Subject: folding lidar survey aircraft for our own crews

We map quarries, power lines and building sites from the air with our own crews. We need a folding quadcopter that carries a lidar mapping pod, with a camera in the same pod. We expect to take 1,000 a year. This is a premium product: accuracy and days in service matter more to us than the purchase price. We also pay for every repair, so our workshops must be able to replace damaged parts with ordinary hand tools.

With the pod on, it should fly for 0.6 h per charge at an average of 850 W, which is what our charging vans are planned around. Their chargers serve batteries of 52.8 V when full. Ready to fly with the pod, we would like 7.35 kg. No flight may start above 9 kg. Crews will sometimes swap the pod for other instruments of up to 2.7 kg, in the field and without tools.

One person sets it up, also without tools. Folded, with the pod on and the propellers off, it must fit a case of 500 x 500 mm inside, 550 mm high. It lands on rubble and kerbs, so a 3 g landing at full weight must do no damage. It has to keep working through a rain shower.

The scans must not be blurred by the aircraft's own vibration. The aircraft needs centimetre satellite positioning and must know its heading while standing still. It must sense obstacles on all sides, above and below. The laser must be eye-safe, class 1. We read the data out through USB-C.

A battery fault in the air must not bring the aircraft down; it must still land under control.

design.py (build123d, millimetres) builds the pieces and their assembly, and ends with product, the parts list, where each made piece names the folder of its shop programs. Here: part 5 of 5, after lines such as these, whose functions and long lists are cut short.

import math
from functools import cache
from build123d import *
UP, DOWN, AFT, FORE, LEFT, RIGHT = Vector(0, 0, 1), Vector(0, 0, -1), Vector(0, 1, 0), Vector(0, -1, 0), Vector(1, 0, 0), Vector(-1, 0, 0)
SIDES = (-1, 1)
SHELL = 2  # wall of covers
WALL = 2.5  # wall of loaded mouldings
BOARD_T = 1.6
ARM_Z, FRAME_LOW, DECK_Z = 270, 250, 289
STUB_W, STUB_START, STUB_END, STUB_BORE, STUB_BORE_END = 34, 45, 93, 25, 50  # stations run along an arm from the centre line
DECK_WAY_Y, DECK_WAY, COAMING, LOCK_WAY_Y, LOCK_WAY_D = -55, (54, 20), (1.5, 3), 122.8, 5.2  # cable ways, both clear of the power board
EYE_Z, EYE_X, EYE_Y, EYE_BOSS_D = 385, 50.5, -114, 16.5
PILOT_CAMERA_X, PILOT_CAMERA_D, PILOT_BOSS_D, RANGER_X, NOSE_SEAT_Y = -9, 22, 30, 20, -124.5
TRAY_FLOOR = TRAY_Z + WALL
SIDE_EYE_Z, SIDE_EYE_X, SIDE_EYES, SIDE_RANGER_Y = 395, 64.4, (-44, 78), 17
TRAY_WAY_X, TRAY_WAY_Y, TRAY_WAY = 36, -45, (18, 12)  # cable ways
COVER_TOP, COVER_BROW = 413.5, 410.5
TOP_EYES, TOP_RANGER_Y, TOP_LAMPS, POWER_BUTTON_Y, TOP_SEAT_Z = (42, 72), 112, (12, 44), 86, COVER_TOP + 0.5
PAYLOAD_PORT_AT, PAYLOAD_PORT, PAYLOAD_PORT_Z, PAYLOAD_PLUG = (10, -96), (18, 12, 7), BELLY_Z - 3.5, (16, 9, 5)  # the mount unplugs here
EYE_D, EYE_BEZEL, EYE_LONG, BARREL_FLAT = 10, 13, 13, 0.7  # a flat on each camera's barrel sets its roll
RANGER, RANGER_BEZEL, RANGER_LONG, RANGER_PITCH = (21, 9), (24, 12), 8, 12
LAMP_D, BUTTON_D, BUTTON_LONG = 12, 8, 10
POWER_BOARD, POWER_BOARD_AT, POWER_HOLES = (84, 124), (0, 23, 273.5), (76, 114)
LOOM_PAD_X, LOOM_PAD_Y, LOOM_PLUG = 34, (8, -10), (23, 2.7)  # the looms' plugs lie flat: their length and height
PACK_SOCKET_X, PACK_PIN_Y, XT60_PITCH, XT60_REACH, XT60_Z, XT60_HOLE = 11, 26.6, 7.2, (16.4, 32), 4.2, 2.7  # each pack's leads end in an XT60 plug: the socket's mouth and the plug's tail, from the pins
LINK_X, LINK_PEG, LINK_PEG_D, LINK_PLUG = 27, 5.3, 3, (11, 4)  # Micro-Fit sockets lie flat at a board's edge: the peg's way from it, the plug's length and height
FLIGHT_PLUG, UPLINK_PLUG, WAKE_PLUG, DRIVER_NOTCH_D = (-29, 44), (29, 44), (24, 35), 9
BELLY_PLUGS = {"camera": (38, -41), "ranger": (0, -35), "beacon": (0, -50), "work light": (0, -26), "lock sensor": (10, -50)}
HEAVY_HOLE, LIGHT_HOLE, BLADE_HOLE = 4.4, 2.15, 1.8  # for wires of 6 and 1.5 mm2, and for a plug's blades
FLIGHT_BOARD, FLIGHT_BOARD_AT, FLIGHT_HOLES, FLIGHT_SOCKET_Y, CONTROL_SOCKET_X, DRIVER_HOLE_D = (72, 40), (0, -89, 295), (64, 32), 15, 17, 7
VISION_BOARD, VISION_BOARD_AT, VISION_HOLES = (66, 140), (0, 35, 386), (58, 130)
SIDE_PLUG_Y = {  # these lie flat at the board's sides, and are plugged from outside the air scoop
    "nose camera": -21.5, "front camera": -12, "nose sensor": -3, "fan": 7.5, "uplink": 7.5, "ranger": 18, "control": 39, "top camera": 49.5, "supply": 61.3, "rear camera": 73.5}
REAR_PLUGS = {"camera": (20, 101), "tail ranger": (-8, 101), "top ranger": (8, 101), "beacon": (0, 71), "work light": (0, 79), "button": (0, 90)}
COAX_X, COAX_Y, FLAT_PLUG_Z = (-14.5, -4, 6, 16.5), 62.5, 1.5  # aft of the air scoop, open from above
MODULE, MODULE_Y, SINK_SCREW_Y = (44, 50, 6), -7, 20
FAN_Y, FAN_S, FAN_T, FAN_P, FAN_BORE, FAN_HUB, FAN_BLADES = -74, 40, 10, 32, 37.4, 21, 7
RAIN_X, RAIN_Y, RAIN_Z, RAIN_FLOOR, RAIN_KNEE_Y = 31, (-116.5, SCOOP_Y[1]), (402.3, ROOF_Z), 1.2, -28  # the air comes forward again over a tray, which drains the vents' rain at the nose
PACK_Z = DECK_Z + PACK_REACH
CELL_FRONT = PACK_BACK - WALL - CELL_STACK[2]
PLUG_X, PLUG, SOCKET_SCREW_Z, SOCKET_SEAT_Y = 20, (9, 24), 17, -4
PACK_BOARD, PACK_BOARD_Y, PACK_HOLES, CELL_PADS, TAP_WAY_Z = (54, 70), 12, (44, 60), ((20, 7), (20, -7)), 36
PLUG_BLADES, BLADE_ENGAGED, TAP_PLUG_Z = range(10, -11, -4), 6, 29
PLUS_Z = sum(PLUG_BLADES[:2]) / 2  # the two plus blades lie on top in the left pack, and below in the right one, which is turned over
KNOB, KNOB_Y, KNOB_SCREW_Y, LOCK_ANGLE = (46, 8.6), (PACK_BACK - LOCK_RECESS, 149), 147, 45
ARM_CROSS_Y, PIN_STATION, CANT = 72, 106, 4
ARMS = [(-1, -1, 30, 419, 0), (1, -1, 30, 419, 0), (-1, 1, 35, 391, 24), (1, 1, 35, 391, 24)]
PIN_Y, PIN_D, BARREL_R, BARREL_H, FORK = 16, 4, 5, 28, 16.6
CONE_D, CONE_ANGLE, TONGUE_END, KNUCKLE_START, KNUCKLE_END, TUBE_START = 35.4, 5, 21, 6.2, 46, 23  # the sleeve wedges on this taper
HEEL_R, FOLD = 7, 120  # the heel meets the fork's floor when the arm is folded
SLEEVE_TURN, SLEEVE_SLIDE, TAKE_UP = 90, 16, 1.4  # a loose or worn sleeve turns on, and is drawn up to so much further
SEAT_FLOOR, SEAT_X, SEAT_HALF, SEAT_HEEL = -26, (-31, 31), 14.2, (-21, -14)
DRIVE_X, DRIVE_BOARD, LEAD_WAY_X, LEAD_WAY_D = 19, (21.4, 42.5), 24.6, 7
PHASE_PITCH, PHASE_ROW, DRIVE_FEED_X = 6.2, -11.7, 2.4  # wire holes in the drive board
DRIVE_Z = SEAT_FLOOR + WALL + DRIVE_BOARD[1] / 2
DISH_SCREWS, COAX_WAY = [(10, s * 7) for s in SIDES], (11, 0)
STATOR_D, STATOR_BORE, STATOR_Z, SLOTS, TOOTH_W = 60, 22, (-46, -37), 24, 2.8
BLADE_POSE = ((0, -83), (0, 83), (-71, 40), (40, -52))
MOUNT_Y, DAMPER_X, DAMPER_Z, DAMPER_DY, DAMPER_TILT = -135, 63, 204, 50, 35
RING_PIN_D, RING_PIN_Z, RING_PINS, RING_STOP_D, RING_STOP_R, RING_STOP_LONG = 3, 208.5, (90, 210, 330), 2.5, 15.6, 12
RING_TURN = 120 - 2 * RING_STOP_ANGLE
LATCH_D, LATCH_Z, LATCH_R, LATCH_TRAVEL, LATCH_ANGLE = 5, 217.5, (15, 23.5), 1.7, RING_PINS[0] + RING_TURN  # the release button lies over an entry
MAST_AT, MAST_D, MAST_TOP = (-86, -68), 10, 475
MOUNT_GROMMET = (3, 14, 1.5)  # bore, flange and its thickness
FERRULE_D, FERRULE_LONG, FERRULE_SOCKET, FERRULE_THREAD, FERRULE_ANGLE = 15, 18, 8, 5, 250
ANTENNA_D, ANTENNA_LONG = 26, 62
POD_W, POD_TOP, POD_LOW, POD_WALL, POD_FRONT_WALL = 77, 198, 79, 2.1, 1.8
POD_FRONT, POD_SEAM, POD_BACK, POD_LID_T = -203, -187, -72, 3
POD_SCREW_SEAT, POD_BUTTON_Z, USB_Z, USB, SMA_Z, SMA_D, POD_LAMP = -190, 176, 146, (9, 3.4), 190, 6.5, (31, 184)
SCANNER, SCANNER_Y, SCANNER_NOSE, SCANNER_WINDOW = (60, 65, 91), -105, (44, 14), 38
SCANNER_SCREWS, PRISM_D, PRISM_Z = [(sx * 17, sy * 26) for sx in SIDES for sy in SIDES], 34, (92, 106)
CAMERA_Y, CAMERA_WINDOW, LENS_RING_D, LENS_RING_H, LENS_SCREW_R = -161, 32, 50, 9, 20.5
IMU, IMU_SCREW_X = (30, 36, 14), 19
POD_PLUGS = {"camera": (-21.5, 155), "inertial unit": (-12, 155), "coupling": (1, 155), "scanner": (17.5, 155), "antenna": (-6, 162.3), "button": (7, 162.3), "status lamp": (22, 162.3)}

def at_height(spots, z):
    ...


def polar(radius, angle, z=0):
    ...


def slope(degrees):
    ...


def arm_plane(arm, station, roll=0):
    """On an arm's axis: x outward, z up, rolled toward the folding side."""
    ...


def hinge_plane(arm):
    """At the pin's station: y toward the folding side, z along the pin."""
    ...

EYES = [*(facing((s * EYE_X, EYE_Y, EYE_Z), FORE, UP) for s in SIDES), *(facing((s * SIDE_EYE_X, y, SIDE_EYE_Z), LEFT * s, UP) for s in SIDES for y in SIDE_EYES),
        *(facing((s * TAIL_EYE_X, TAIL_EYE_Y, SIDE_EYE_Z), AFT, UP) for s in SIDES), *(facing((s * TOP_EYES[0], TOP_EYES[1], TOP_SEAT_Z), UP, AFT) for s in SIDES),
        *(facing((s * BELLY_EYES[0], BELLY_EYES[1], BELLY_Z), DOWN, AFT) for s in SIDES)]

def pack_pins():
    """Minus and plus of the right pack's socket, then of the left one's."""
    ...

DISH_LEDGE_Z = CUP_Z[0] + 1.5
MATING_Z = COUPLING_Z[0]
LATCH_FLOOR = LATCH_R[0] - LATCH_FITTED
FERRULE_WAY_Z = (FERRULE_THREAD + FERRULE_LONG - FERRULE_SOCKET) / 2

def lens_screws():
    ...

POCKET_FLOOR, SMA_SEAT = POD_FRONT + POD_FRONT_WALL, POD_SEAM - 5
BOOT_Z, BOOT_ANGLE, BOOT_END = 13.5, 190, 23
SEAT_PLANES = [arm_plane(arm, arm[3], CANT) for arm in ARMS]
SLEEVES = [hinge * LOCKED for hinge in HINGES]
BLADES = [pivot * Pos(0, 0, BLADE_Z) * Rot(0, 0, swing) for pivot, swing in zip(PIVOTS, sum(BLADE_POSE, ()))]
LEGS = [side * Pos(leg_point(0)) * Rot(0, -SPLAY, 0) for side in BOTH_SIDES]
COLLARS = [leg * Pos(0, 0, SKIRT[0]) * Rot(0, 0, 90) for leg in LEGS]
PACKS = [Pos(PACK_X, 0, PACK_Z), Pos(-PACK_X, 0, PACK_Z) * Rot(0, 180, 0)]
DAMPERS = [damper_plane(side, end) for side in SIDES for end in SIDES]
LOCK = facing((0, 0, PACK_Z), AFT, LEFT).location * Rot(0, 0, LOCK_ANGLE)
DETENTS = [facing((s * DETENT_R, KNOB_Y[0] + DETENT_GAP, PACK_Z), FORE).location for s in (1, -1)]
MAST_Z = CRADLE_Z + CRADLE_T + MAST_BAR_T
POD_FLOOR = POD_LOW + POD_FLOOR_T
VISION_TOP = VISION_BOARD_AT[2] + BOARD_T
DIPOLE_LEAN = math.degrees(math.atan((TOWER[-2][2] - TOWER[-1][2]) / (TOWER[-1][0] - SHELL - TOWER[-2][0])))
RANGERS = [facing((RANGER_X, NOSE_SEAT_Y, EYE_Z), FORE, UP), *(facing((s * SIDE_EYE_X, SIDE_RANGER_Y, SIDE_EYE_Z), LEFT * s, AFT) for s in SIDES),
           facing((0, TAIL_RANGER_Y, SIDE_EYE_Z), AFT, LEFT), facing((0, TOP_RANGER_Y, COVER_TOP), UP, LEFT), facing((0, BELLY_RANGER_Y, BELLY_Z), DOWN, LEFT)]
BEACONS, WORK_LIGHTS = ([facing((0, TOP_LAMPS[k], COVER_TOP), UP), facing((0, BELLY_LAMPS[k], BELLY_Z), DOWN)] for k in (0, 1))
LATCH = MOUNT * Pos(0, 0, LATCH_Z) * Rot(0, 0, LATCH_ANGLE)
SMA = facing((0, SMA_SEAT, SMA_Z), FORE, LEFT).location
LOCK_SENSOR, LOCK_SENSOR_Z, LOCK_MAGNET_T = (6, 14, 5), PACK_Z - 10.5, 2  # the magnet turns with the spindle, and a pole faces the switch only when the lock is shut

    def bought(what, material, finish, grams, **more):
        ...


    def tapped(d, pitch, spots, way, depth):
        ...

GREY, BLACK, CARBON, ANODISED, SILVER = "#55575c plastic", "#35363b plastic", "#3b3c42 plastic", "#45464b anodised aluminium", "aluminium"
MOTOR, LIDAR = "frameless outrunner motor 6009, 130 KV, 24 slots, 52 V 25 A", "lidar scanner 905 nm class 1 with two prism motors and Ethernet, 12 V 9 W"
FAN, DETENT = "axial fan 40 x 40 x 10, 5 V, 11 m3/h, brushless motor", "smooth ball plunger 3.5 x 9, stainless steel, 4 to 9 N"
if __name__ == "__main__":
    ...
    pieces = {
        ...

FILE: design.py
        "Hinge bush": bought("solid bronze bush 4 x 5 x 16, hard-drawn CuSn8, reamed to 4.02 once pressed in, greased", "phosphor bronze", "bronze", 1),
        "Hinge spring": bought("disc spring DIN 2093 A, 10 x 5.2 x 0.5, 325 N", "spring steel 51CrV4", "blackened spring steel", 0.22, flexible=True),
        "Hinge washer": bought("chamfered friction washer 5.3 x 10 x 1, ground", "phosphor bronze", "bronze", 0.5),
        "Drive pad": bought("insulating thermal gap pad 18 x 5 x 1.5, tacky on both faces, 6 W/mK, 5 kV", "silicone", "light grey rubber", 0.4),
        "Bus capacitor": bought("polymer capacitor 8 x 16, 100 uF 80 V, 3.5 A of ripple", "aluminium", SILVER, 1.3),
        "Stator": bought(MOTOR, "electrical steel and copper", "copper", 105), "Magnet ring": bought(MOTOR, "steel and neodymium", "#2c2d31 paint", 52),
        "Vision camera": bought("global shutter camera module with trigger, keyed barrel 10, 3.3 V 0.2 W", "glass and plastic", "#1c1c20 plastic", 3),
        "Ranger": bought("infrared time-of-flight ranger, 8 m, 3.3 V 0.3 W", "glass and plastic", "#1c1c20 plastic", 2.5),
        "Pilot camera": bought("wide angle camera module 145 deg, barrel 22, 3.3 V 1 W", "glass and plastic", "#26262b plastic", 16),
        "Beacon": bought("white LED beacon, 12 mm, 5 V 1 W", "PC", "white plastic", 2), "Work light": bought("white LED lamp, 12 mm, 5 V 1 W", "PC", "light grey plastic", 2),
        "Button": bought("sealed push button, 8 mm, 60 V 0.1 A", "stainless steel", "stainless steel", 3),
        "Status lamp": bought("green LED panel lamp, 3 mm, 3.3 V 10 mA", "PC", "#19a58c plastic", 0.3),
        "Vision module": bought("vision computer module 44 x 50 with spreader, 5 V 10 W", "FR4 and aluminium", SILVER, 28, threads=tapped(3, 0.5, [(0, s * SINK_SCREW_Y, MODULE[2]) for s in SIDES], DOWN, MODULE[2] - 1)),
        "Radio module": bought("2.4 and 5.8 GHz radio module with USB 2.0 for video and a serial control port, 5 V 2 W", "FR4 and steel", "tin", 4), "RTK module": bought("dual antenna RTK receiver module with two serial ports, 3.3 V 0.6 W", "FR4 and steel", "tin", 3),
        "Fan frame": bought(FAN, "PBT-GF30", "black plastic", 9.9), "Fan rotor": bought(FAN, "PBT-GF30", "dark grey plastic", 6.8),
        "Cell stack": bought("lithium polymer pouch cells, 12 in series, 52.8 V 5935 mAh, with thermistor", "lithium polymer", SILVER, 1200),
        "Battery socket": bought("six-blade floating battery connector, panel half, 60 V 60 A", "PBT-GF30", "black plastic", 6), "Battery plug": bought("six-blade floating battery connector, board half, 60 V 60 A", "PBT-GF30", "black plastic", 5),
        "Detent body": bought(DETENT, "stainless steel", "stainless steel", 0.45), "Detent ball": bought(DETENT, "hardened stainless steel", "steel", 0.06),
        "Mount grommet": bought("slit cable grommet for an 11 mm hole and a 3 mm cable", "rubber EPDM", "black rubber", 0.7),
        "Flight grommet": bought("gel damping grommet 7 x 4.6 with spacer sleeve", "silicone", "light grey rubber", 0.25),
        "Payload socket": bought("sealed flat panel socket, 4 ways, 5 A", "PBT-GF30", "black plastic", 2.5), "Payload plug": bought("sealed flat latching plug, 4 ways, 5 A", "PBT-GF30", "black plastic", 1),
        "Lock sensor": bought("potted Hall switch 6 x 14 x 5, 5 V 10 mA", "PBT-GF30", "black plastic", 0.8), "Lock magnet": bought("disc magnet 5 x 2, magnetised across", "neodymium", "nickel", 0.3),
        "Radio antenna": bought("printed dipole antenna, 2.4 and 5.8 GHz", "FR4", "green plastic", 2), "RTK antenna": bought("active quadrifilar GNSS antenna element, 3.3 V 30 mA", "FR4", "copper", 14),
        "Mast antenna": bought("active helical GNSS antenna 26 x 62, 3.3 V 30 mA", "plastic", BLACK, 22, threads=[{"male": True, "d": 5, "pitch": 0.8, "from": [0, 0, 0], "to": [0, 0, -FERRULE_THREAD]}]),
        "Contact block": bought("round keyed spring contact block, 10 ways, 4 A", "PBT-GF30", "black plastic", 3), "Contact pad": bought("round keyed contact pad, 10 ways, 4 A", "PBT-GF30", "gold", 2),
        "Ring spring": bought("wave spring washer for bearing 6202, 34.6 x 29 x 0.4, 60 N", "spring steel", "bright steel", 0.878, flexible=True),
        "Ring shim": bought("shim ring for bearing 6202, 29 x 34.6 x 0.2, stainless", "stainless steel", "stainless steel", 0.44),
        "Cover seal": bought("O-ring 110 x 1, silicone 50 Shore A", "silicone", "black rubber", 0.33), "Hatch seal": bought("O-ring 60 x 1, silicone 50 Shore A", "silicone", "black rubber", 0.18),
        "Pod vent": bought("self-adhesive vent patch 7 x 0.3, microporous membrane on polyester, IP67", "polyester", "white plastic", 0.02),
        "Scanner": bought(LIDAR, "aluminium", "dark grey paint", 468, threads=tapped(3, 0.5, at_height(SCANNER_SCREWS, 0), UP, 7) + tapped(3, 0.5, [(s * IMU_SCREW_X, 0, SCANNER[2]) for s in SIDES], DOWN, 7)),
        "Scanner prism": bought(LIDAR, "glass", "#28405c plastic", 15),
        "Mapping camera": bought("24 megapixel mapping camera with 16 mm lens and USB, 12 V 6 W", "aluminium and glass", "black paint", 95, threads=tapped(2.5, 0.45, lens_screws(), UP, 7)),
        "Inertial unit": bought("MEMS inertial unit 600 Hz, 5 V 1 W", "aluminium", "#b8452c paint", 25), "Lens glass": bought("coated window glass 34 x 2", "glass", "clear", 4.5),
        "Scanner glass": bought("window glass 40 x 1.1, coated for 905 nm", "glass", "clear", 3.5),
        "Logger module": bought("computer module 30 x 32 with 256 GB, Ethernet, USB and spreader, 5 V 3 W", "FR4 and aluminium", SILVER, 16), "Logger pad": bought("thermal gap pad 30 x 32 x 2.2, 3 W/mK", "silicone", "light grey rubber", 5),
        "Drop washer": bought("large or penny washer ISO7093 M4, 12 x 1, zinc steel", "mild steel", "blackened steel", 0.77),
        "USB socket": bought("sealed upright USB-C board socket with silicone collar, IPX7, 5 V 3 A", "stainless steel", "#26262b plastic", 1.2),
        "Antenna socket": bought("SMA bulkhead socket", "brass", "gold", 2.5, threads=[{"male": True, "d": 6.35, "pitch": 0.7, "from": [0, 0, 2], "to": [0, 0, 8]}]),
        "Antenna plug": bought("SMA elbow plug with boot", "brass", "black plastic", 4, threads=tapped(6.35, 0.7, [(0, 0, 3)], UP, 5)),
    }

    def the(*names):
        return [f"{name}-1" for name in names]

    def of(name, k=0, count=1):
        """The k-th set of count copies."""
        return [f"{name}-{k * count + n + 1}" for n in range(count)]

    def put(names, way=None, travel=30, **more):
        return {"put": names, **({"from": way, "travel": travel} if way else {}), **more}

    def group(name, steps, way, travel, **more):
        return [{"group": name, "steps": steps}, put(["@" + name], way, travel, **more)]

    def members(steps):
        return [name for step in steps for name in (members(step["steps"]) if "group" in step else step["put"]) if not name.startswith("@")]

    def joined(names, to, how):
        return [[name, to, how] for name in names]

    def hinge(name, on, at, axis, **more):
        return {"name": name, "type": "hinge", "on": on, "moves": name, "at": at, "axis": axis, **more}

    def lead(d, body, *points, finish="black rubber"):
        """A cable through points, each a place, or a place and a direction, or a body with both."""
        rows = [p if isinstance(p, list) else [p, None] for p in points]
        rows = [row if len(row) == 3 else [body, *row] for row in rows]
        spots = [Vector(row[1]) for row in rows]
        ways = [row[2] or (spots[min(n + 1, len(rows) - 1)] - spots[max(n - 1, 0)]).normalized() for n, row in enumerate(rows)]
        return {"d": d, "finish": finish, "through": [[row[0], at, way] for row, at, way in zip(rows, spots, ways)]}

    def unlocked(corner):
        return {f"{corner} sleeve.turn": -SLEEVE_TURN, f"{corner} sleeve.slide": SLEEVE_SLIDE}

    def behind(plane, length):
        """Where a lead leaves the back of a sensor or lamp."""
        return [plane.origin - plane.z_dir * length, -plane.z_dir]

    CORNERS = ("front right", "front left", "rear right", "rear left")
    SPIN = (1, -1, -1, 1)
    ARM_FOLD = (113, 113, FOLD, FOLD)  # the rear arms fold first, and the front arms against their sleeves
    BLADE_FOLD = (-121, 124)  # from straight, for a blade that turns anticlockwise
    BLADE_NAMES = of("Anticlockwise blade", 0, 2) + of("Clockwise blade", 0, 4) + of("Anticlockwise blade", 1, 2)
    bodies, joints, joins, drives, cables, arm_steps, prop_steps = {"frame": []}, [], [], [], [], [], []
    POWER_UNDER = POWER_BOARD_AT[2] - BOARD_T

    for k, (corner, arm, seat) in enumerate(zip(CORNERS, ARMS, SEAT_PLANES)):
        root, front = hinge_plane(arm), k < 2
        out, pin, up = root.x_dir, root.z_dir, seat.z_dir
        name = {part: f"{corner} {part}" for part in ("arm", "sleeve", "rotor", "motor", "bell", "seat", "cap", "cup", "propeller")}
        (knuckle,), (sleeve,), (base,), (shaft,), (bell,), (tub,) = (of(part, k) for part in ("Knuckle", "Lock sleeve", "Motor base", "Motor shaft", "Motor bell", "Motor seat"))
        (tube,), (cap,) = (of(part, k % 2) for part in (("Front arm tube", "Antenna tower") if front else ("Rear arm tube", "Rear cap")))
        outer, inner, springs, washers, plates = (of(part, k, 2) for part in ("Bearing outer ring", "Bearing inner ring", "Hinge spring", "Hinge washer", "Hub plate"))
        blades, pins, grips, liners = BLADE_NAMES[2 * k:2 * k + 2], *(of(part, k, 2) for part in ("Sleeve pin", "Blade friction ring", "Cable bush"))
        bell_steps = [put([bell]), put([shaft], up), put(of("Magnet ring", k), up)]
        motor_steps = [put([base]), put(of("Stator", k), -up), put([outer[0], inner[0]], up, 15), put([outer[1], inner[1]], -up, 15), *group(name["bell"], bell_steps, -up, 40), put(of("Shaft clip", k), up, 10)]
        cans, pads = of("Bus capacitor", k, 2), of("Drive pad", k, 2)
        drive_steps = [put(of("Drive board", k)), put(cans, -seat.x_dir, 10), *group(f"{corner} sink", [put(of("Drive sink", k)), put(pads, seat.x_dir, 10)], -seat.x_dir, 10)]
        seat_steps = [put([tub]), *group(name["motor"], motor_steps, -up, 20), put(of("Motor screw", k, 4) + of("Lead bush", k), up, 40),
                      *group(f"{corner} drive", drive_steps, up, 30), put(of("Drive screw", k), up, 45), put(of("Seat gasket", k), up, 45)]
        cap_steps = [put([cap]), put(of("Lamp lens", k), seat.x_dir, 10)]
        if front:
            lean = seat.from_local_coords(Vector(-slope(DIPOLE_LEAN), 0, 1)) - seat.origin
            cap_steps += [put(of("Radio antenna", k), path=[seat.x_dir * -3, lean * -40, up * -70])]
            joins += joined(of("Radio antenna", k), cap, "glue")
        else:
            cap_steps += [put(of("RTK dish", k - 2), up), put(of("Dish screw", k - 2, 2), up), put(of("RTK antenna", k - 2), up), put(of("RTK cup", k - 2), up, 50)]
            joins += joined(of("RTK antenna", k - 2) + of("RTK cup", k - 2), f"RTK dish-{k - 1}", "glue")
        sleeve_up = Plane(SLEEVES[k]).z_dir
        steps = [put([knuckle]), put(of("Hinge bush", k), pin, 20), *(put([part], way, 5) for parts in (springs, washers) for part, way in zip(parts, (pin, -pin))),
                 put(liners[1:], out, 45), put(of("Sleeve seal", k), out, 15), put([tube], out), put([sleeve], out, 330),
                 *group(name["seat"], seat_steps, -up, 50), *group(name["cap"], cap_steps, up, 50), put(of("Clamp screw", k, 4), up, 25)]
        propeller = [put(plates[1:]), put(of("Pivot screw", k, 2), -up, 20), put(of("Hub bush", k, 2), up, 20), put(grips, up, 20), put(blades, up, 30), put(of("Blade washer", k, 2), up, 20),
                     put(of("Hub screw", k, 2), -up, 20), put(of("Hub bush", 4 + k, 2), up, 20), put(plates[:1], up, 20), put(of("Pivot nut", k, 2), up, 10)]
        arm_steps += [put(liners[:1], out, 35), *group(name["arm"], steps, out, 50), put(of("Hinge pin", k), pin if pin.Z > 0 else -pin, 32), put(pins[:1], sleeve_up, 10), put(pins[1:], -sleeve_up, 10)]
        prop_steps += [*group(name["propeller"], [step for step in propeller if step["put"] != of("Hub screw", k, 2)], -up, 20), put(of("Hub screw", k, 2), -up, 20)]
        bodies[name["sleeve"]] = [sleeve, *pins]
        bodies[name["rotor"]] = [n for n in members(bell_steps) + inner + of("Shaft clip", k) + members(propeller) if n not in blades]
        bodies[name["arm"]] = [n for n in members(steps) if n not in bodies[name["sleeve"]] + bodies[name["rotor"]]]
        joins += [[f"Hinge root-{k + 1}", "Centre frame-1", "glue"], [f"Hinge pin-{k + 1}", f"Hinge root-{k + 1}", "press"], [tube, knuckle, "glue"], *joined(pins, sleeve, "press"), [f"Lead bush-{k + 1}", base, "glue"], [tub, tube, "clamp"], [cap, tube, "clamp"],
                  [liners[0], f"Hinge root-{k + 1}", "glue"], [liners[1], knuckle, "glue"], [f"Lamp lens-{k + 1}", cap, "glue"], [f"Stator-{k + 1}", base, "glue"], [f"Magnet ring-{k + 1}", bell, "glue"], [shaft, bell, "press"],
                  *joined(pads, f"Drive sink-{k + 1}", "glue"), *joined(cans, f"Drive board-{k + 1}", "solder"), [f"Seat gasket-{k + 1}", tub, "glue"],
                  [f"Hinge bush-{k + 1}", knuckle, "press"], *joined(outer, base, "press"), *joined(inner, shaft, "glue")]  # the inner rings slide on, and retaining compound holds them
        first = {**unlocked(corner), **({**unlocked(CORNERS[k + 2]), f"{CORNERS[k + 2]} arm": FOLD} if front else {})}
        joints += [hinge(name["arm"], "frame", root.from_local_coords((0, PIN_Y, 0)), pin, range=[0, ARM_FOLD[k]], after=first, holds_by=[washers[0], f"Hinge root-{k + 1}"]),
                   {"name": name["sleeve"], "type": "turn-slide", "on": name["arm"], "moves": name["sleeve"], "at": root.origin, "axis": out,
                    "range": {"turn": [-SLEEVE_TURN, 0], "slide": [0, SLEEVE_SLIDE]}, "after": {name["sleeve"] + ".turn": -SLEEVE_TURN}, "holds_by": [f"Sleeve seal-{k + 1}", sleeve]},
                   hinge(name["rotor"], name["arm"], seat.origin, up * SPIN[k])]
        drives += [{"joint": name["rotor"], "by": [f"Stator-{k + 1}", f"Magnet ring-{k + 1}"], "rated": 0.7, "peak": 1.5, "speed": 27000}]
        for n, (blade, grip, swing) in enumerate(zip(blades, grips, BLADE_POSE[k])):
            bodies[f"{corner} blade {n + 1}"] = [blade]
            joints += [hinge(f"{corner} blade {n + 1}", name["rotor"], BLADES[2 * k + n].position, up, range=sorted(SPIN[k] * limit - swing for limit in BLADE_FOLD),
                             after={f"{corner} blade {2 - n}": -BLADE_POSE[k][1 - n]}, holds_by=[grip, blade])]

        side, end = arm[:2]
        def along(lift):
            stations = (("frame", STUB_BORE_END + 3, -3), ("frame", PIN_STATION - 14, 0), (name["arm"], PIN_STATION + TUBE_START, 0), (name["arm"], arm[3] - 8, 0))
            return [[body, arm_plane(arm, station).origin + UP * (lift + sag), out + UP * (-0.05 * sag)] for body, station, sag in stations]

        def in_seat(at, way):
            return [name["arm"], seat.from_local_coords(at), seat.from_local_coords(way) - seat.origin]

        socket = Vector(side * LOOM_PAD_X, POWER_BOARD_AT[1] - LOOM_PAD_Y[k // 2], POWER_UNDER - LOOM_PLUG[1])
        # a loop in the frame pays out the 28 mm that the fold takes, and passes under the cross rib
        bow = [[(side * 25, 70.5, 262.5), Vector(side * -0.75, 0.5, -0.45)], [(side * 16, 85, 257), AFT], [(side * 27, 98.5, 260), Vector(side * 0.95, 0.2, 0.25)]]
        loop = [(side * x, y, z) for x, y, z in ((33, -27, 260), (22, -43, 253), (8, -57, 253), (6, -75, 254), (20, -88, 258))] if front else bow
        cables += [lead(5, "frame", *([socket + AFT * (end * reach), AFT * end] for reach in (8, LOOM_PLUG[0])), *loop, *along(-1.5), in_seat((DRIVE_X, 0, -1.5), LEFT))]
        coax_x, far = end * (TRAY_WAY_X - 4 + side), side != end
        down = [[(COAX_X[k], COAX_Y, VISION_TOP + FLAT_PLUG_Z), AFT], (COAX_X[k] + 3 * end, 70, 393 + 2 * far), (end * 25, 72 + 2 * far, 399), (coax_x + 3 * end, 58, 400), (coax_x + 2 * end, 14, 396), (coax_x + end, -30, 394),
                *([(coax_x, TRAY_WAY_Y, z), DOWN] for z in (TRAY_FLOOR, 372)), (22 * end, -56 + side + 3 * end, 335), [(side * (8.5 - 3.5 * end), DECK_WAY_Y - 8, DECK_Z), DOWN]]
        beside = [(side * 3, -66, 268), (side * 2, -78, 259), (side * 17, -92, 261)] if front else [[(side * 4.5, -62, 270), DOWN], (side * 3, -45, 259), (side * 16, 0, 259), (side * 16, 45, 261), (side * 12, 84, 259), (side * 22, 100, 264)]
        aerial = [in_seat((12, 0, 14), UP), in_seat((26, 0, 36), LEFT)] if front else [in_seat((*COAX_WAY, 14), UP), in_seat((*COAX_WAY, DISH_LEDGE_Z), UP)]
        cables += [lead(1.2, "frame", *down, *beside, *along(3), *aerial)]
        for n, phase in enumerate(polar(1.4, 120 * n) for n in (-1, 0, 1)):
            way_down = (in_seat((LEAD_WAY_X + phase.X, phase.Y, z), DOWN) for z in (SEAT_FLOOR + 4, STATOR_Z[1] + 2.5))
            cables += [lead(2, name["arm"], in_seat((DRIVE_X + BOARD_T, (n - 1) * PHASE_PITCH, DRIVE_Z + PHASE_ROW), LEFT), *way_down)]

    # the body
    TOP_FITTINGS = of("Vision camera", 4, 2) + ["Ranger-5"] + the("Beacon", "Work light", "Button")
    BELLY_FITTINGS = of("Vision camera", 5, 2) + ["Ranger-6", "Beacon-2", "Work light-2"]
    NOSE_FITTINGS = of("Vision camera", 0, 2) + the("Ranger", "Pilot camera")
    TRAY_FITTINGS = [(RIGHT, of("Vision camera", 1, 2) + ["Ranger-2"]), (LEFT, of("Vision camera", 2, 2) + ["Ranger-3"]), (AFT, of("Vision camera", 3, 2) + ["Ranger-4"])]
    detents = [of("Detent body", k) + of("Detent ball", k) for k in range(2)]
    lock_steps = [put(the("Lock post")), *group("spindle", [put(the("Lock spindle")), put(the("Lock pin"), Plane(LOCK).x_dir, 10), put(the("Lock magnet"), FORE, 10)], FORE, 25),
                  *group("knob", [put(the("Lock knob")), *(put(pair, FORE, 12) for pair in detents)], AFT, 15), put(the("Knob screw"), AFT, 15), put(the("Lock sensor"), FORE, 10)]
    vision_steps = [put(the("Vision board")), put(the("Vision module", "Radio module", "RTK module"), UP, 10)]
    upper_steps = [put(the("Upper frame")), put(of("Battery socket", 0, 2), FORE, 20), put(of("Socket screw", 0, 4), FORE, 10), put(of("Socket gasket", 0, 2), AFT, 15),
                   *(put(of("Vent louvre", k), path=[RIGHT * (3 * s), FORE * 60]) for k, s in enumerate(SIDES)),
                   *group("vision computer", vision_steps, UP, 30), put(of("Board screw", 1, 4), UP, 25), put(the("Fan frame", "Fan rotor"), UP), put(the("Air scoop"), UP, 20),
                   put(of("Fan screw", 0, 2), UP, 35), put(of("Fan nut", 0, 2), DOWN, 12), put(the("Sink gasket"), UP, 15), put(the("Heat sink"), UP, 15), put(of("Sink screw", 0, 2), UP, 20)]
    order = [put(the("Centre frame")), put(of("Insert", 0, 4), LEFT, 10), put(of("Insert", 1, 4), RIGHT, 10), put(of("Insert", 4, 2), FORE, 10),
             *(put(of("Hinge root", k), hinge_plane(arm).x_dir, 45) for k, arm in enumerate(ARMS)),
             put(of("Root screw", 0, 6), UP, 10), *arm_steps,
             *group("flight controller", [put(the("Flight board")), put(of("Flight grommet", 0, 4), UP, 8)], UP, 40), put(of("Flight screw", 0, 4), UP, 15),
             *group("upper frame", upper_steps, UP, 50), put(of("Bay screw", 0, 4), DOWN, 45),
             put(the("Power board"), DOWN, 40), put(of("Board screw", 0, 4), DOWN, 40), *(put(names, way, 20) for way, names in TRAY_FITTINGS[:2]),
             *group("nose", [put(the("Nose shell")), put(NOSE_FITTINGS, FORE, 25)], FORE, 70), put(of("Nose screw", 0, 2), FORE, 25), put(["Cheek screw-1"], RIGHT, 12), put(["Cheek screw-2"], LEFT, 12)]
    joins += joined(of("Insert", 0, 10), "Centre frame-1", "press")  # melted in with a hot iron
    joins += [*joined(NOSE_FITTINGS, "Nose shell-1", "glue"), *joined(sum((names for _, names in TRAY_FITTINGS), []), "Upper frame-1", "glue"),
              *joined(TOP_FITTINGS + the("Rain tray"), "Top cover-1", "glue"), *joined(BELLY_FITTINGS + the("Payload socket"), "Belly cover-1", "glue"), *joined(the("Vision module", "Radio module", "RTK module"), "Vision board-1", "solder"),
              ["Lock pin-1", "Lock spindle-1", "press"], ["Lock magnet-1", "Lock spindle-1", "glue"], ["Lock sensor-1", "Lock post-1", "glue"], *joined(of("Detent body", 0, 2), "Lock knob-1", "glue"),
              *joined(of("Socket gasket", 0, 2) + of("Vent louvre", 0, 2), "Upper frame-1", "glue"), ["Sink gasket-1", "Air scoop-1", "glue"], ["Payload plug-1", "Payload socket-1", "press"]]
    bodies["battery lock"], bodies["fan"] = the("Lock spindle", "Lock pin", "Lock magnet", "Lock knob", "Knob screw") + of("Detent body", 0, 2), the("Fan rotor")
    joints += [hinge("battery lock", "frame", (0, KNOB_Y[0], PACK_Z), AFT, range=[0, 90], holds_by=the("Detent ball", "Battery case")), hinge("fan", "frame", (0, FAN_Y, TRAY_FLOOR), DOWN)]
    followers = []
    for k, (_, ball) in enumerate(detents):
        bodies[f"detent {k + 1}"] = [ball]
        joints += [{"name": f"detent {k + 1}", "type": "slide", "on": "battery lock", "moves": f"detent {k + 1}", "at": DETENTS[k].position, "axis": AFT, "range": [-0.1, 0.8]}]
        followers += [{"joint": f"detent {k + 1}", "between": [ball, f"Battery case-{k + 1}", "Lock post-1"], "toward": -1}]
    drives += [{"joint": "fan", "by": the("Fan frame", "Fan rotor"), "rated": 0.001, "peak": 0.002, "speed": 36000}]

    # batteries and legs
    leg_steps = []
    for k, (hand, side) in enumerate((("left", LEFT), ("right", RIGHT))):
        (case,), (lid,), (socket,), (tube,), (tee,), (skid,) = (of(part, k) for part in ("Battery case", "Battery lid", "Leg socket", "Leg tube", "Tee", "Skid tube"))
        cell_steps = [put(of("Cell stack", k)), put(of("Cell holder", k), FORE, 10), *group(f"{hand} battery board", [put(of("Battery board", k)), put(of("Battery plug", k), FORE, 10)], FORE, 20), put(of("Pack screw", k, 4), FORE, 15)]
        steps = [put([case]), *group(f"{hand} cells", cell_steps, FORE, 130), put([lid], FORE, 20)]
        order += group(f"{hand} battery", steps, AFT, 140)
        bodies[f"{hand} battery"] = members(steps)
        joints += [{"name": f"{hand} battery", "type": "slide", "on": "frame", "moves": f"{hand} battery", "at": PACKS[k].position, "axis": AFT, "range": [0, 140], "comes_out": True, "after": {"battery lock": 90}}]
        joins += [*joined([case, f"Cell holder-{k + 1}"], f"Cell stack-{k + 1}", "glue"), [lid, case, "weld"], [f"Battery plug-{k + 1}", f"Battery board-{k + 1}", "solder"]]  # the lid is welded by ultrasound
        down, caps, collar = -Plane(LEGS[k]).z_dir, of("Skid cap", k, 2), Plane(COLLARS[k])
        steps = [put([tee]), put([skid], AFT, 200), put(caps[:1], Plane(LEGS[k]).y_dir, 25), put(caps[1:], -Plane(LEGS[k]).y_dir, 25), put([tube], -down), put(of("Leg pin", k), AFT)]
        leg_steps += [put([socket], side, 20), put(of("Leg screw", k, 4), side, 12), put(of("Leg collar", k), down), *group(f"{hand} leg", steps, down, 50), put(of("Collar screw", k), -collar.y_dir, 15)]
        joins += [*joined([skid, tube], tee, "glue"), *joined(caps, skid, "press"), [f"Leg pin-{k + 1}", tube, "glue"], [f"Leg collar-{k + 1}", socket, "clamp"], [socket, tube, "clamp"]]
    order += [*group("battery lock", lock_steps, AFT, 40), put(["Post screw-1"], DOWN, 45), put(["Post screw-2"], UP, 30), put(TRAY_FITTINGS[2][1], AFT, 20),
              *group("top", [put(the("Top cover")), put(TOP_FITTINGS, UP, 15), put(the("Rain tray"), DOWN, 15)], UP, 20), put(of("Cover screw", 0, 6), UP, 25),
              *group("belly", [put(the("Belly cover")), put(BELLY_FITTINGS, DOWN, 15), put(the("Payload socket"), UP, 15)], DOWN, 20), put(of("Belly screw", 0, 10) + of("Ear screw", 0, 4), DOWN, 20), *leg_steps]

    # the damped mount, the mast and the pod
    mast_steps = [put(the("Mast bar")), put(["Mast ferrule-1"], UP, 10), put(the("Mast screw"), DOWN, 12), put(the("Mast tube"), UP, 15), put(["Mast ferrule-2"], UP, 15), put(the("Mast antenna"), UP, 10)]
    cradle_steps = [put(the("Cradle")), *(put(of("Damper", k), plane.z_dir, 10) for k, plane in enumerate(DAMPERS))]
    release = Plane(LATCH)
    coupling_steps = [put(the("Coupling socket")), put(the("Release spring"), release.x_dir, 15), put(the("Release button"), release.x_dir, 10), put(the("Catch pin"), DOWN, 20), put(the("Ring stop", "Contact block"), DOWN, 20)]
    order += [put(the("Nose bracket"), path=[FORE * 3, DOWN * 60]), put(of("Bracket screw", 0, 2), FORE, 12), put(of("Foot screw", 0, 2), DOWN, 25), *group("cradle", cradle_steps, DOWN, 60), put(the("Payload plug"), LEFT, 10)]
    for k, plane in enumerate(DAMPERS):
        order += [put(of("Drop pin", k), -plane.z_dir, 36), put(of("Drop washer", k), path=[plane.z_dir * 10, LEFT * math.copysign(40, plane.origin.X)]), put(of("Drop clip", k), -plane.x_dir, 8)]
        joins += [[f"Drop pin-{k + 1}", f"Damper-{k + 1}", "press"]]
    order += [*group("mast", mast_steps, RIGHT, 120), *group("coupling", coupling_steps, DOWN, 40), put(of("Coupling screw", 0, 4), DOWN, 45),
              put(the("Mount grommet"), path=[UP * 6, LEFT * 100])]
    joins += [["Ring stop-1", "Coupling socket-1", "press"], ["Catch pin-1", "Release button-1", "press"], ["Mount grommet-1", "Mast bar-1", "press"], ["Contact block-1", "Coupling socket-1", "glue"], *joined(of("Mast ferrule", 0, 2), "Mast tube-1", "glue"),
              *joined(of("Damper", 0, 4), "Cradle-1", "snap"), *joined(of("Damper", 0, 4), "Nose bracket-1", "snap")]
    front_steps = [put(the("Pod front")), put(["Button-2", *the("Antenna socket", "Status lamp")], FORE, 20), *group("pod board", [put(the("Pod board")), put(the("USB socket", "Logger module"), FORE, 10), put(the("Logger pad"), FORE, 10)], AFT, 20), put(of("Pod board screw", 0, 3), AFT, 10),
                   put(["Cover seal-1"], AFT, 10)]
    scanner_steps = [put(the("Scanner") + of("Scanner prism", 0, 2)), put(the("Inertial unit"), UP, 10), put(of("Inertial screw", 0, 2), UP, 20)]
    pod_steps = [put(the("Pod housing")), put(the("Scanner glass"), DOWN, 10), put(the("Pod collar"), UP, 10), *group("scanner", scanner_steps, AFT, 80), put(of("Scanner screw", 0, 4), DOWN, 12), put(the("Mapping camera"), FORE, 60),
                 put(the("Pod vent"), path=[UP * 2, FORE * 15]), put(the("Lens seal"), DOWN, 10), put(the("Plug seal"), UP, 10),
                 *group("lens", [put(the("Lens ring")), put(the("Lens glass"), DOWN, 10)], DOWN, 10), put(of("Lens screw", 0, 4), DOWN, 20), put(the("Lock ring"), UP, 20), put(the("Ring shim"), UP, 20), put(the("Ring spring"), UP, 20),
                 *group("pod plug", [put(the("Coupling plug")), put(the("Key pin", "Wide key pin", "Contact pad"), UP, 15)], UP, 20), put(of("Plug screw", 0, 4), UP, 20),
                 *group("pod front", front_steps, FORE, 15), put(of("Front screw", 0, 4), FORE, 20), *group("pod back", [put(the("Pod back")), put(["Cover seal-2"], FORE, 10), put(the("Hatch seal"), AFT, 10)], AFT, 10), put(of("Back screw", 0, 4), AFT, 12),
                 put(the("Pod hatch"), AFT, 10), put(of("Hatch screw", 0, 4), AFT, 10)]
    order += [*group("pod", pod_steps, DOWN, 20), *(put(of("Ring pin", k), polar(1, angle), 8) for k, angle in enumerate(RING_PINS)), put(the("Antenna plug"), FORE, 10), *prop_steps]
    bodies["lock ring"], bodies["latch"] = the("Lock ring", "Ring shim") + of("Ring pin", 0, 3), the("Release button", "Catch pin")
    bodies["pod"] = [n for n in members(pod_steps) + the("Antenna plug") if n not in bodies["lock ring"] + of("Scanner prism", 0, 2)]
    joins += [*joined(the("Key pin", "Wide key pin"), "Coupling plug-1", "press"), *joined(the("Scanner glass", "Pod collar", "Pod vent"), "Pod housing-1", "glue"), ["Contact pad-1", "Coupling plug-1", "glue"], *joined(of("Ring pin", 0, 3), "Lock ring-1", "press"), ["Lens glass-1", "Lens ring-1", "glue"],
              *joined(["Button-2", *the("Antenna socket", "Status lamp")], "Pod front-1", "glue"), *joined(the("USB socket", "Logger module"), "Pod board-1", "solder"), ["Logger pad-1", "Logger module-1", "glue"]]
    joints += [{"name": "pod", "type": "slide", "on": "frame", "moves": "pod", "at": (0, MOUNT_Y, MATING_Z), "axis": DOWN, "range": [0, 20], "comes_out": True, "after": {"latch": LATCH_TRAVEL, "lock ring": RING_TURN}, "holds_by": the("Ring pin", "Coupling socket")},
               hinge("lock ring", "pod", (0, MOUNT_Y, MATING_Z), UP, range=[0, RING_TURN], after={"latch": LATCH_TRAVEL}, holds_by=the("Catch pin", "Lock ring")),
               {"name": "latch", "type": "slide", "on": "frame", "moves": "latch", "at": release.origin, "axis": -release.x_dir, "range": [0, LATCH_TRAVEL]}]
    coil_springs = [{"copy": "Release spring-1", "from": ["frame", release.origin + release.x_dir * LATCH_FLOOR], "to": ["latch", release.origin + release.x_dir * LATCH_R[0]]}]
    for k, z in enumerate(PRISM_Z):
        bodies[f"prism {k + 1}"] = of("Scanner prism", k)
        joints += [hinge(f"prism {k + 1}", "pod", (0, SCANNER_Y, z), (UP, DOWN)[k])]
        drives += [{"joint": f"prism {k + 1}", "by": the("Scanner") + of("Scanner prism", k), "rated": 0.003, "peak": 0.01, "speed": 42000}]

    # leads in the body: to the vision board above, to the power board below
    def on_vision(x, y):
        return [(x, y, VISION_TOP), DOWN]

    def at_side(side, plug, out=-1, lift=FLAT_PLUG_Z):
        return [(side * (VISION_BOARD[0] / 2 + out), SIDE_PLUG_Y[plug], VISION_TOP + lift), RIGHT * side]

    def on_power(x, y):
        return [(x, POWER_BOARD_AT[1] - y, POWER_UNDER), UP]

    def off_power(x, y, way_x, way_y, low):
        """From an upright socket under the board, round its front edge and up through the deck."""
        at = Vector(on_power(x, y)[0])
        return [[at, DOWN], [at + DOWN * 3, DOWN], [((x + way_x) / 2, (at.Y + way_y) / 2, low), FORE], *([(way_x, way_y, z), UP] for z in (POWER_BOARD_AT[2], DECK_Z))]

    def off_link(side):
        return [[(side * LINK_X, POWER_BOARD_AT[1] - POWER_BOARD[1] / 2 - out, POWER_UNDER - LINK_PLUG[1]), FORE] for out in (-1, LINK_PLUG[0] - 3)]

    def up_to_tray(side, y=TRAY_WAY_Y):
        return [[(side * (TRAY_WAY_X + 3), y, z), UP] for z in (372, TRAY_FLOOR + 2)]

    def on_pod(plug):
        return [(POD_PLUGS[plug][0], POD_SEAM + BOARD_T, POD_PLUGS[plug][1]), FORE]

    FLIGHT_TOP = FLIGHT_BOARD_AT[2] + BOARD_T
    for n, s in enumerate(SIDES):
        for (x, _), rise, colour in zip(pack_pins()[2 * n:], (-s * PLUS_Z, s * PLUS_Z), ("black rubber", "red rubber")):
            plugged = ([(x, POWER_BOARD_AT[1] - PACK_PIN_Y - reach, POWER_UNDER - XT60_Z), AFT] for reach in XT60_REACH[::-1])
            cables += [lead(HEAVY_HOLE + 0.6, "frame", [(s * PLUG_X, SOCKET_SEAT_Y - 6, PACK_Z + rise), FORE], *([(x, DECK_WAY_Y, z), DOWN] for z in (DECK_Z + 6, DECK_Z - 3)), *plugged, finish=colour)]
        cables += [lead(1.2, "frame", *off_power(s * WAKE_PLUG[0], WAKE_PLUG[1], s * 19.5, DECK_WAY_Y + 6, 257.5), (s * 24, -36, 325), [(s * PLUG_X, SOCKET_SEAT_Y - 6, PACK_Z), AFT]),
                   lead(1.5, "frame", behind(EYES[n], EYE_LONG), (s * 51.5, -82, 386), (s * 48, -60, 386.5), (s * 46, -33, 387), at_side(s, "nose camera")),
                   lead(1.5, "frame", behind(EYES[2 + 2 * n], EYE_LONG), (s * 46, -36, 393), (s * 44, -19, 390), at_side(s, "front camera")), lead(1.5, "frame", behind(EYES[3 + 2 * n], EYE_LONG), at_side(s, "rear camera")),
                   lead(1.5, "frame", behind(EYES[6 + n], EYE_LONG), [(s * 49, 116, SIDE_EYE_Z), FORE], (s * 32, 107, 399), on_vision(s * REAR_PLUGS["camera"][0], REAR_PLUGS["camera"][1])),
                   lead(1.2, "frame", behind(RANGERS[1 + n], RANGER_LONG), at_side(s, "ranger"))]
    from_nose = [[(s * x, y, z) for x, y, z in ((37, -84, 384.5), (44.5, -58, 384), (45, -14, 384))] for s in SIDES]
    flight_socket = [[(x, FLIGHT_BOARD_AT[1] + FLIGHT_SOCKET_Y, z), DOWN] for x in (0, CONTROL_SOCKET_X) for z in (302, FLIGHT_TOP)]
    cables += [lead(1.2, "frame", behind(RANGERS[0], RANGER_LONG), (25, -102, 385), *from_nose[1], at_side(1, "nose sensor")), lead(1.2, "frame", behind(RANGERS[3], RANGER_LONG), (-6, 110, 398), on_vision(*REAR_PLUGS["tail ranger"])),
               lead(1.5, "frame", [(PILOT_CAMERA_X, NOSE_SEAT_Y + 22, EYE_Z + 3), AFT], (-15, -97, 388), (-27, -94, 386.5), *from_nose[0], at_side(-1, "nose sensor")),
               lead(1.2, "frame", [(-4, FAN_Y + FAN_S / 2, 388), AFT], (-12, -44, 388), (-27, -38, 388), (-36, -31, 385.5), (-39, -10, 384), (-40, 2, 386), at_side(-1, "fan")),
               lead(1.5, "frame", [(0, LOCK_WAY_Y, LOCK_SENSOR_Z - LOCK_SENSOR[1] / 2), DOWN], [(0, LOCK_WAY_Y, DECK_Z - WALL), DOWN], (4, 106, 266), [(7, 87, 260), FORE], on_power(*BELLY_PLUGS["lock sensor"])),
               lead(2.5, "frame", *off_power(*FLIGHT_PLUG, 0, DECK_WAY_Y - 2, 261), [(0, DECK_WAY_Y - 2, 302), UP], [(0, -65.5, 310.5), FORE], *flight_socket[:2]),
               lead(3.5, "frame", *off_link(-1), *([(-22.5, DECK_WAY_Y - 3, z), UP] for z in (DECK_Z - WALL, DECK_Z + 6)), (-31, -54, 335), *up_to_tray(-1), (-40, -28, 399), (-44, 10, 401), (-54, 38, 399), (-53.5, 55, 393),
                    *(at_side(-1, "supply", out, LINK_PLUG[1]) for out in (LINK_PLUG[0], -1))),
               lead(2.5, "frame", *off_power(*UPLINK_PLUG, 21.5, DECK_WAY_Y - 4, 261), (30, -52, 335), *up_to_tray(1, TRAY_WAY_Y + 2), (42, -29, 397), (45, -3, 393), at_side(1, "uplink")),
               lead(2.5, "frame", at_side(1, "control", -1, 2)[:1] + [LEFT], (45, 29, 394), (43, 0, 400), (39, -35, 400), *([at, -way] for at, way in up_to_tray(1, TRAY_WAY_Y - 3)[::-1]), (29, -64, 335), *flight_socket[2:])]

    # the covers' fittings have loops, so that they are plugged with the cover held 40 mm off
    for n, s in enumerate(SIDES):
        cables += [lead(1.5, "frame", behind(EYES[8 + n], EYE_LONG), (s * 41, 82, 388), (s * 48, 92, 385), (s * 57, 86, 385), (s * 57, 68, 385), (s * 50, 53, 385.5), at_side(s, "top camera")),
                   lead(1.5, "frame", behind(EYES[10 + n], EYE_LONG), (s * 47, 45, 264), (s * 55, 50, 257), (s * 55, 66, 252), (s * 43, 68, 257), on_power(s * BELLY_PLUGS["camera"][0], BELLY_PLUGS["camera"][1]))]
    beacon_z = COVER_TOP - SHELL - 0.8

    cables += [lead(1.2, "frame", *([(0, y, beacon_z), AFT] for y in (TOP_LAMPS[0] + LAMP_D / 2, RAIN_Y[1])), (-5, 37.5, 405), (-14, 41, 402), (-24, 58, 403), (-20, 84, 403), (-7, 80, 403), on_vision(*REAR_PLUGS["beacon"])),
               lead(1.2, "frame", behind(WORK_LIGHTS[0], 6), (10, 43, 398), (24, 54, 400), (24, 82, 403), (10, 85, 403), on_vision(*REAR_PLUGS["work light"])),
               lead(1.2, "frame", [(0, POWER_BUTTON_Y, COVER_TOP - BUTTON_LONG), DOWN], (-6, 94, 397), (-16, 116, 392), (-26, 110, 400), (-12, 94, 403), on_vision(*REAR_PLUGS["button"])),
               lead(1.2, "frame", behind(RANGERS[4], RANGER_LONG), (12, 122, 392), (28, 124, 391), (30, 113, 402), (16, 105, 403), on_vision(*REAR_PLUGS["top ranger"])),
               lead(1.2, "frame", behind(RANGERS[5], RANGER_LONG), (-8, 43, 258), (-17, 27, 254), (-8, 24, 249), (2, 38, 253), on_power(*BELLY_PLUGS["ranger"])),
               lead(1.2, "frame", behind(BEACONS[1], 6), (1, 92, 258), (-2, 108, 261), (-12, 107, 254), (-7, 82, 255), on_power(*BELLY_PLUGS["beacon"])),
               lead(1.2, "frame", behind(WORK_LIGHTS[1], 6), (10, 6, 255), (25, 12, 252), (20, 29, 251), (7, 36, 257), on_power(*BELLY_PLUGS["work light"]))]
    port = Vector(*PAYLOAD_PORT_AT, PAYLOAD_PORT_Z)
    cables += [lead(3, "frame", *off_link(1), (37, -60, 263), (51, -51, 255), (46, -33, 249), (29, -36, 247.5), (16, -66, 247.5), [port + Vector(0, PAYLOAD_PORT[1] / 2, 8.5), FORE]),
               lead(3, "frame", [port + LEFT * 19, LEFT], (38, -104, 239), (32, -122, 239), (13, -133, 243), [(0, MOUNT_Y, MAST_Z + MOUNT_GROMMET[2]), DOWN], [(0, MOUNT_Y, MATING_Z + 10), DOWN])]
    for pack, body in zip(PACKS, ("left battery", "right battery")):
        cables += [lead(HEAVY_HOLE + 0.6, body, *([(pack * Pos(x, y, z)).position, FORE] for y in (CELL_FRONT, PACK_BOARD_Y + BOARD_T)), finish=colour) for (x, z), colour in zip(CELL_PADS, ("red rubber", "black rubber"))]
        taps = (((CELL_FRONT, TAP_WAY_Z), FORE), ((PACK_BOARD_Y + BOARD_T, TAP_WAY_Z + 1.5), FORE), ((PACK_BOARD_Y - FLAT_PLUG_Z, TAP_PLUG_Z + 2.5), DOWN))
        cables += [lead(1, body, *([(pack * Pos(0, *at)).position, (pack * Pos(way)).position - pack.position] for at, way in taps))]

    # leads in the pod, and the coax from the mast
    ferrule_way, plug = polar(1, FERRULE_ANGLE), Plane(SMA)
    cables += [lead(3, "pod", [(0, MOUNT_Y, POD_TOP), DOWN], [(0, MOUNT_Y, 192), DOWN], (0, -146, 180), (0, -164, 162), on_pod("coupling")),
               lead(2.5, "pod", [(16, SCANNER_Y - SCANNER[1] / 2, 160), FORE], on_pod("scanner")), lead(1.5, "pod", [(-10, SCANNER_Y - IMU[1] / 2, 180), FORE], (-11, -146, 176), on_pod("inertial unit")),
               lead(2, "pod", [(-20, CAMERA_Y, POD_FLOOR + 66), UP], on_pod("camera")), lead(1, "pod", [(0, POD_FRONT + BUTTON_LONG, POD_BUTTON_Z), AFT], (4, -178, 170), on_pod("button")),
               lead(1, "pod", [(POD_LAMP[0], POD_SEAM - 1, POD_LAMP[1]), AFT], (28, -176, 174), on_pod("status lamp")), lead(1.2, "pod", [(0, SMA_SEAT + 4.5, SMA_Z), AFT], (-4, -174, 178), on_pod("antenna")),
               lead(1.2, "frame", [(*MAST_AT, MAST_TOP - ANTENNA_LONG - FERRULE_THREAD), DOWN], [(*MAST_AT, MAST_Z + FERRULE_WAY_Z + 4), DOWN], [Vector(*MAST_AT, MAST_Z + FERRULE_WAY_Z) + ferrule_way * 5, ferrule_way]),
               lead(3.8, "frame", [Vector(*MAST_AT, MAST_Z + FERRULE_WAY_Z) + ferrule_way * 5, ferrule_way], (-101, -98, 228), (-116, -145, 188), (-100, -182, 174), (-58, -203, 179),
                    ["pod", plug.from_local_coords(polar(BOOT_END, BOOT_ANGLE, BOOT_Z)), plug.origin - plug.from_local_coords(polar(1, BOOT_ANGLE))])]

    # Every screw that goes into metal without a lock nut gets thread-locker, which is no piece
    SPREAD = {f"{corner} blade {n + 1}": -swing for corner, pose in zip(CORNERS, BLADE_POSE) for n, swing in enumerate(pose)}
    product = {
        "name": "Survey quadcopter with lidar pod", "yearly": 1000, "pieces": pieces, "bodies": bodies, "joints": joints, "joins": joins, "drives": drives, "order": order,
        "followers": followers, "springs": coil_springs,
        "tools": [{"on": "Coupling socket-1", "at": (0, MOUNT_Y, MATING_Z), "payload_kg": 2.7}], "balances": True,
        # 52.8 V, 17 A in a hover and 68 A at full thrust: two packs, each through its board's 60 A fuse, precharge and switch, a blade connector, an XT60 plug and an ideal diode of its own to the power board's bus;
        # from there through a 30 A fuse and a loom to each drive board (17 A, limited at 25), which has its own bus capacitors.
        # 12 V, 4 A: power board, through the belly's socket and the coupling's contacts, to the pod board, which feeds the scanner with its prism motors, the camera, the inertial unit and the logger.
        # 5 V, 7 A (4.4 used): power board to the vision board, the fan and the lamps. 5 V, 1 A: to the flight board alone. 5 V, 1 A: over the flight board to the radio and the RTK receiver. Both fall back on the first.
        # 3.3 V: a regulator on each board for its chips, cameras, rangers and antennas. The drives, the payload and the avionics each have a CAN bus of their own.
        # A lead of its own joins the flight controller to the radio's control port and the RTK receiver. Video reaches the radio by USB, and each ranger has its own channel of an I2C switch.
        # Each motor has three phase leads from its drive board, which senses the rotor by its back EMF and brakes it; there is no encoder or brake.
        # Cameras, rangers and lamps of the top go to the vision board, those of the belly to the power board, which passes the pictures up; each antenna has its coax to the radio or the RTK module.
        # The power button, wired over the vision and power boards to each pack's wake blade, switches the packs on and off. The battery lock's sensor holds the drives off; in flight the stop command comes by radio.
        # All boards get a conformal coat against damp, which is no piece
        "cables": cables,
        "show": [{"move": SPREAD, "seconds": 0.5}, {"move": {drive["joint"]: 1440 for drive in drives}, "seconds": 3, "steady": True}, {"move": dict.fromkeys(SPREAD, 0), "seconds": 0.4},
                 {"move": {f"{corner} sleeve.turn": -SLEEVE_TURN for corner in CORNERS}, "seconds": 0.3}, {"move": {f"{corner} sleeve.slide": SLEEVE_SLIDE for corner in CORNERS}, "seconds": 0.3},
                 *({"move": {f"{CORNERS[k]} arm": ARM_FOLD[k] for k in pair}, "seconds": 0.9} for pair in ((2, 3), (0, 1)))],
        "spec": {"grams": 7350, "volts": 52.8, "watts": 850, "run_hours": 0.6, "size": [None, None, MAST_TOP],
                 "loads": [{"on": "Motor base-1", "newtons": 47, "way": UP}, {"on": "Tee-1", "newtons": 132, "way": UP}]}}  # one rotor's full thrust; one leg's share of a 3 g landing at 9 kg
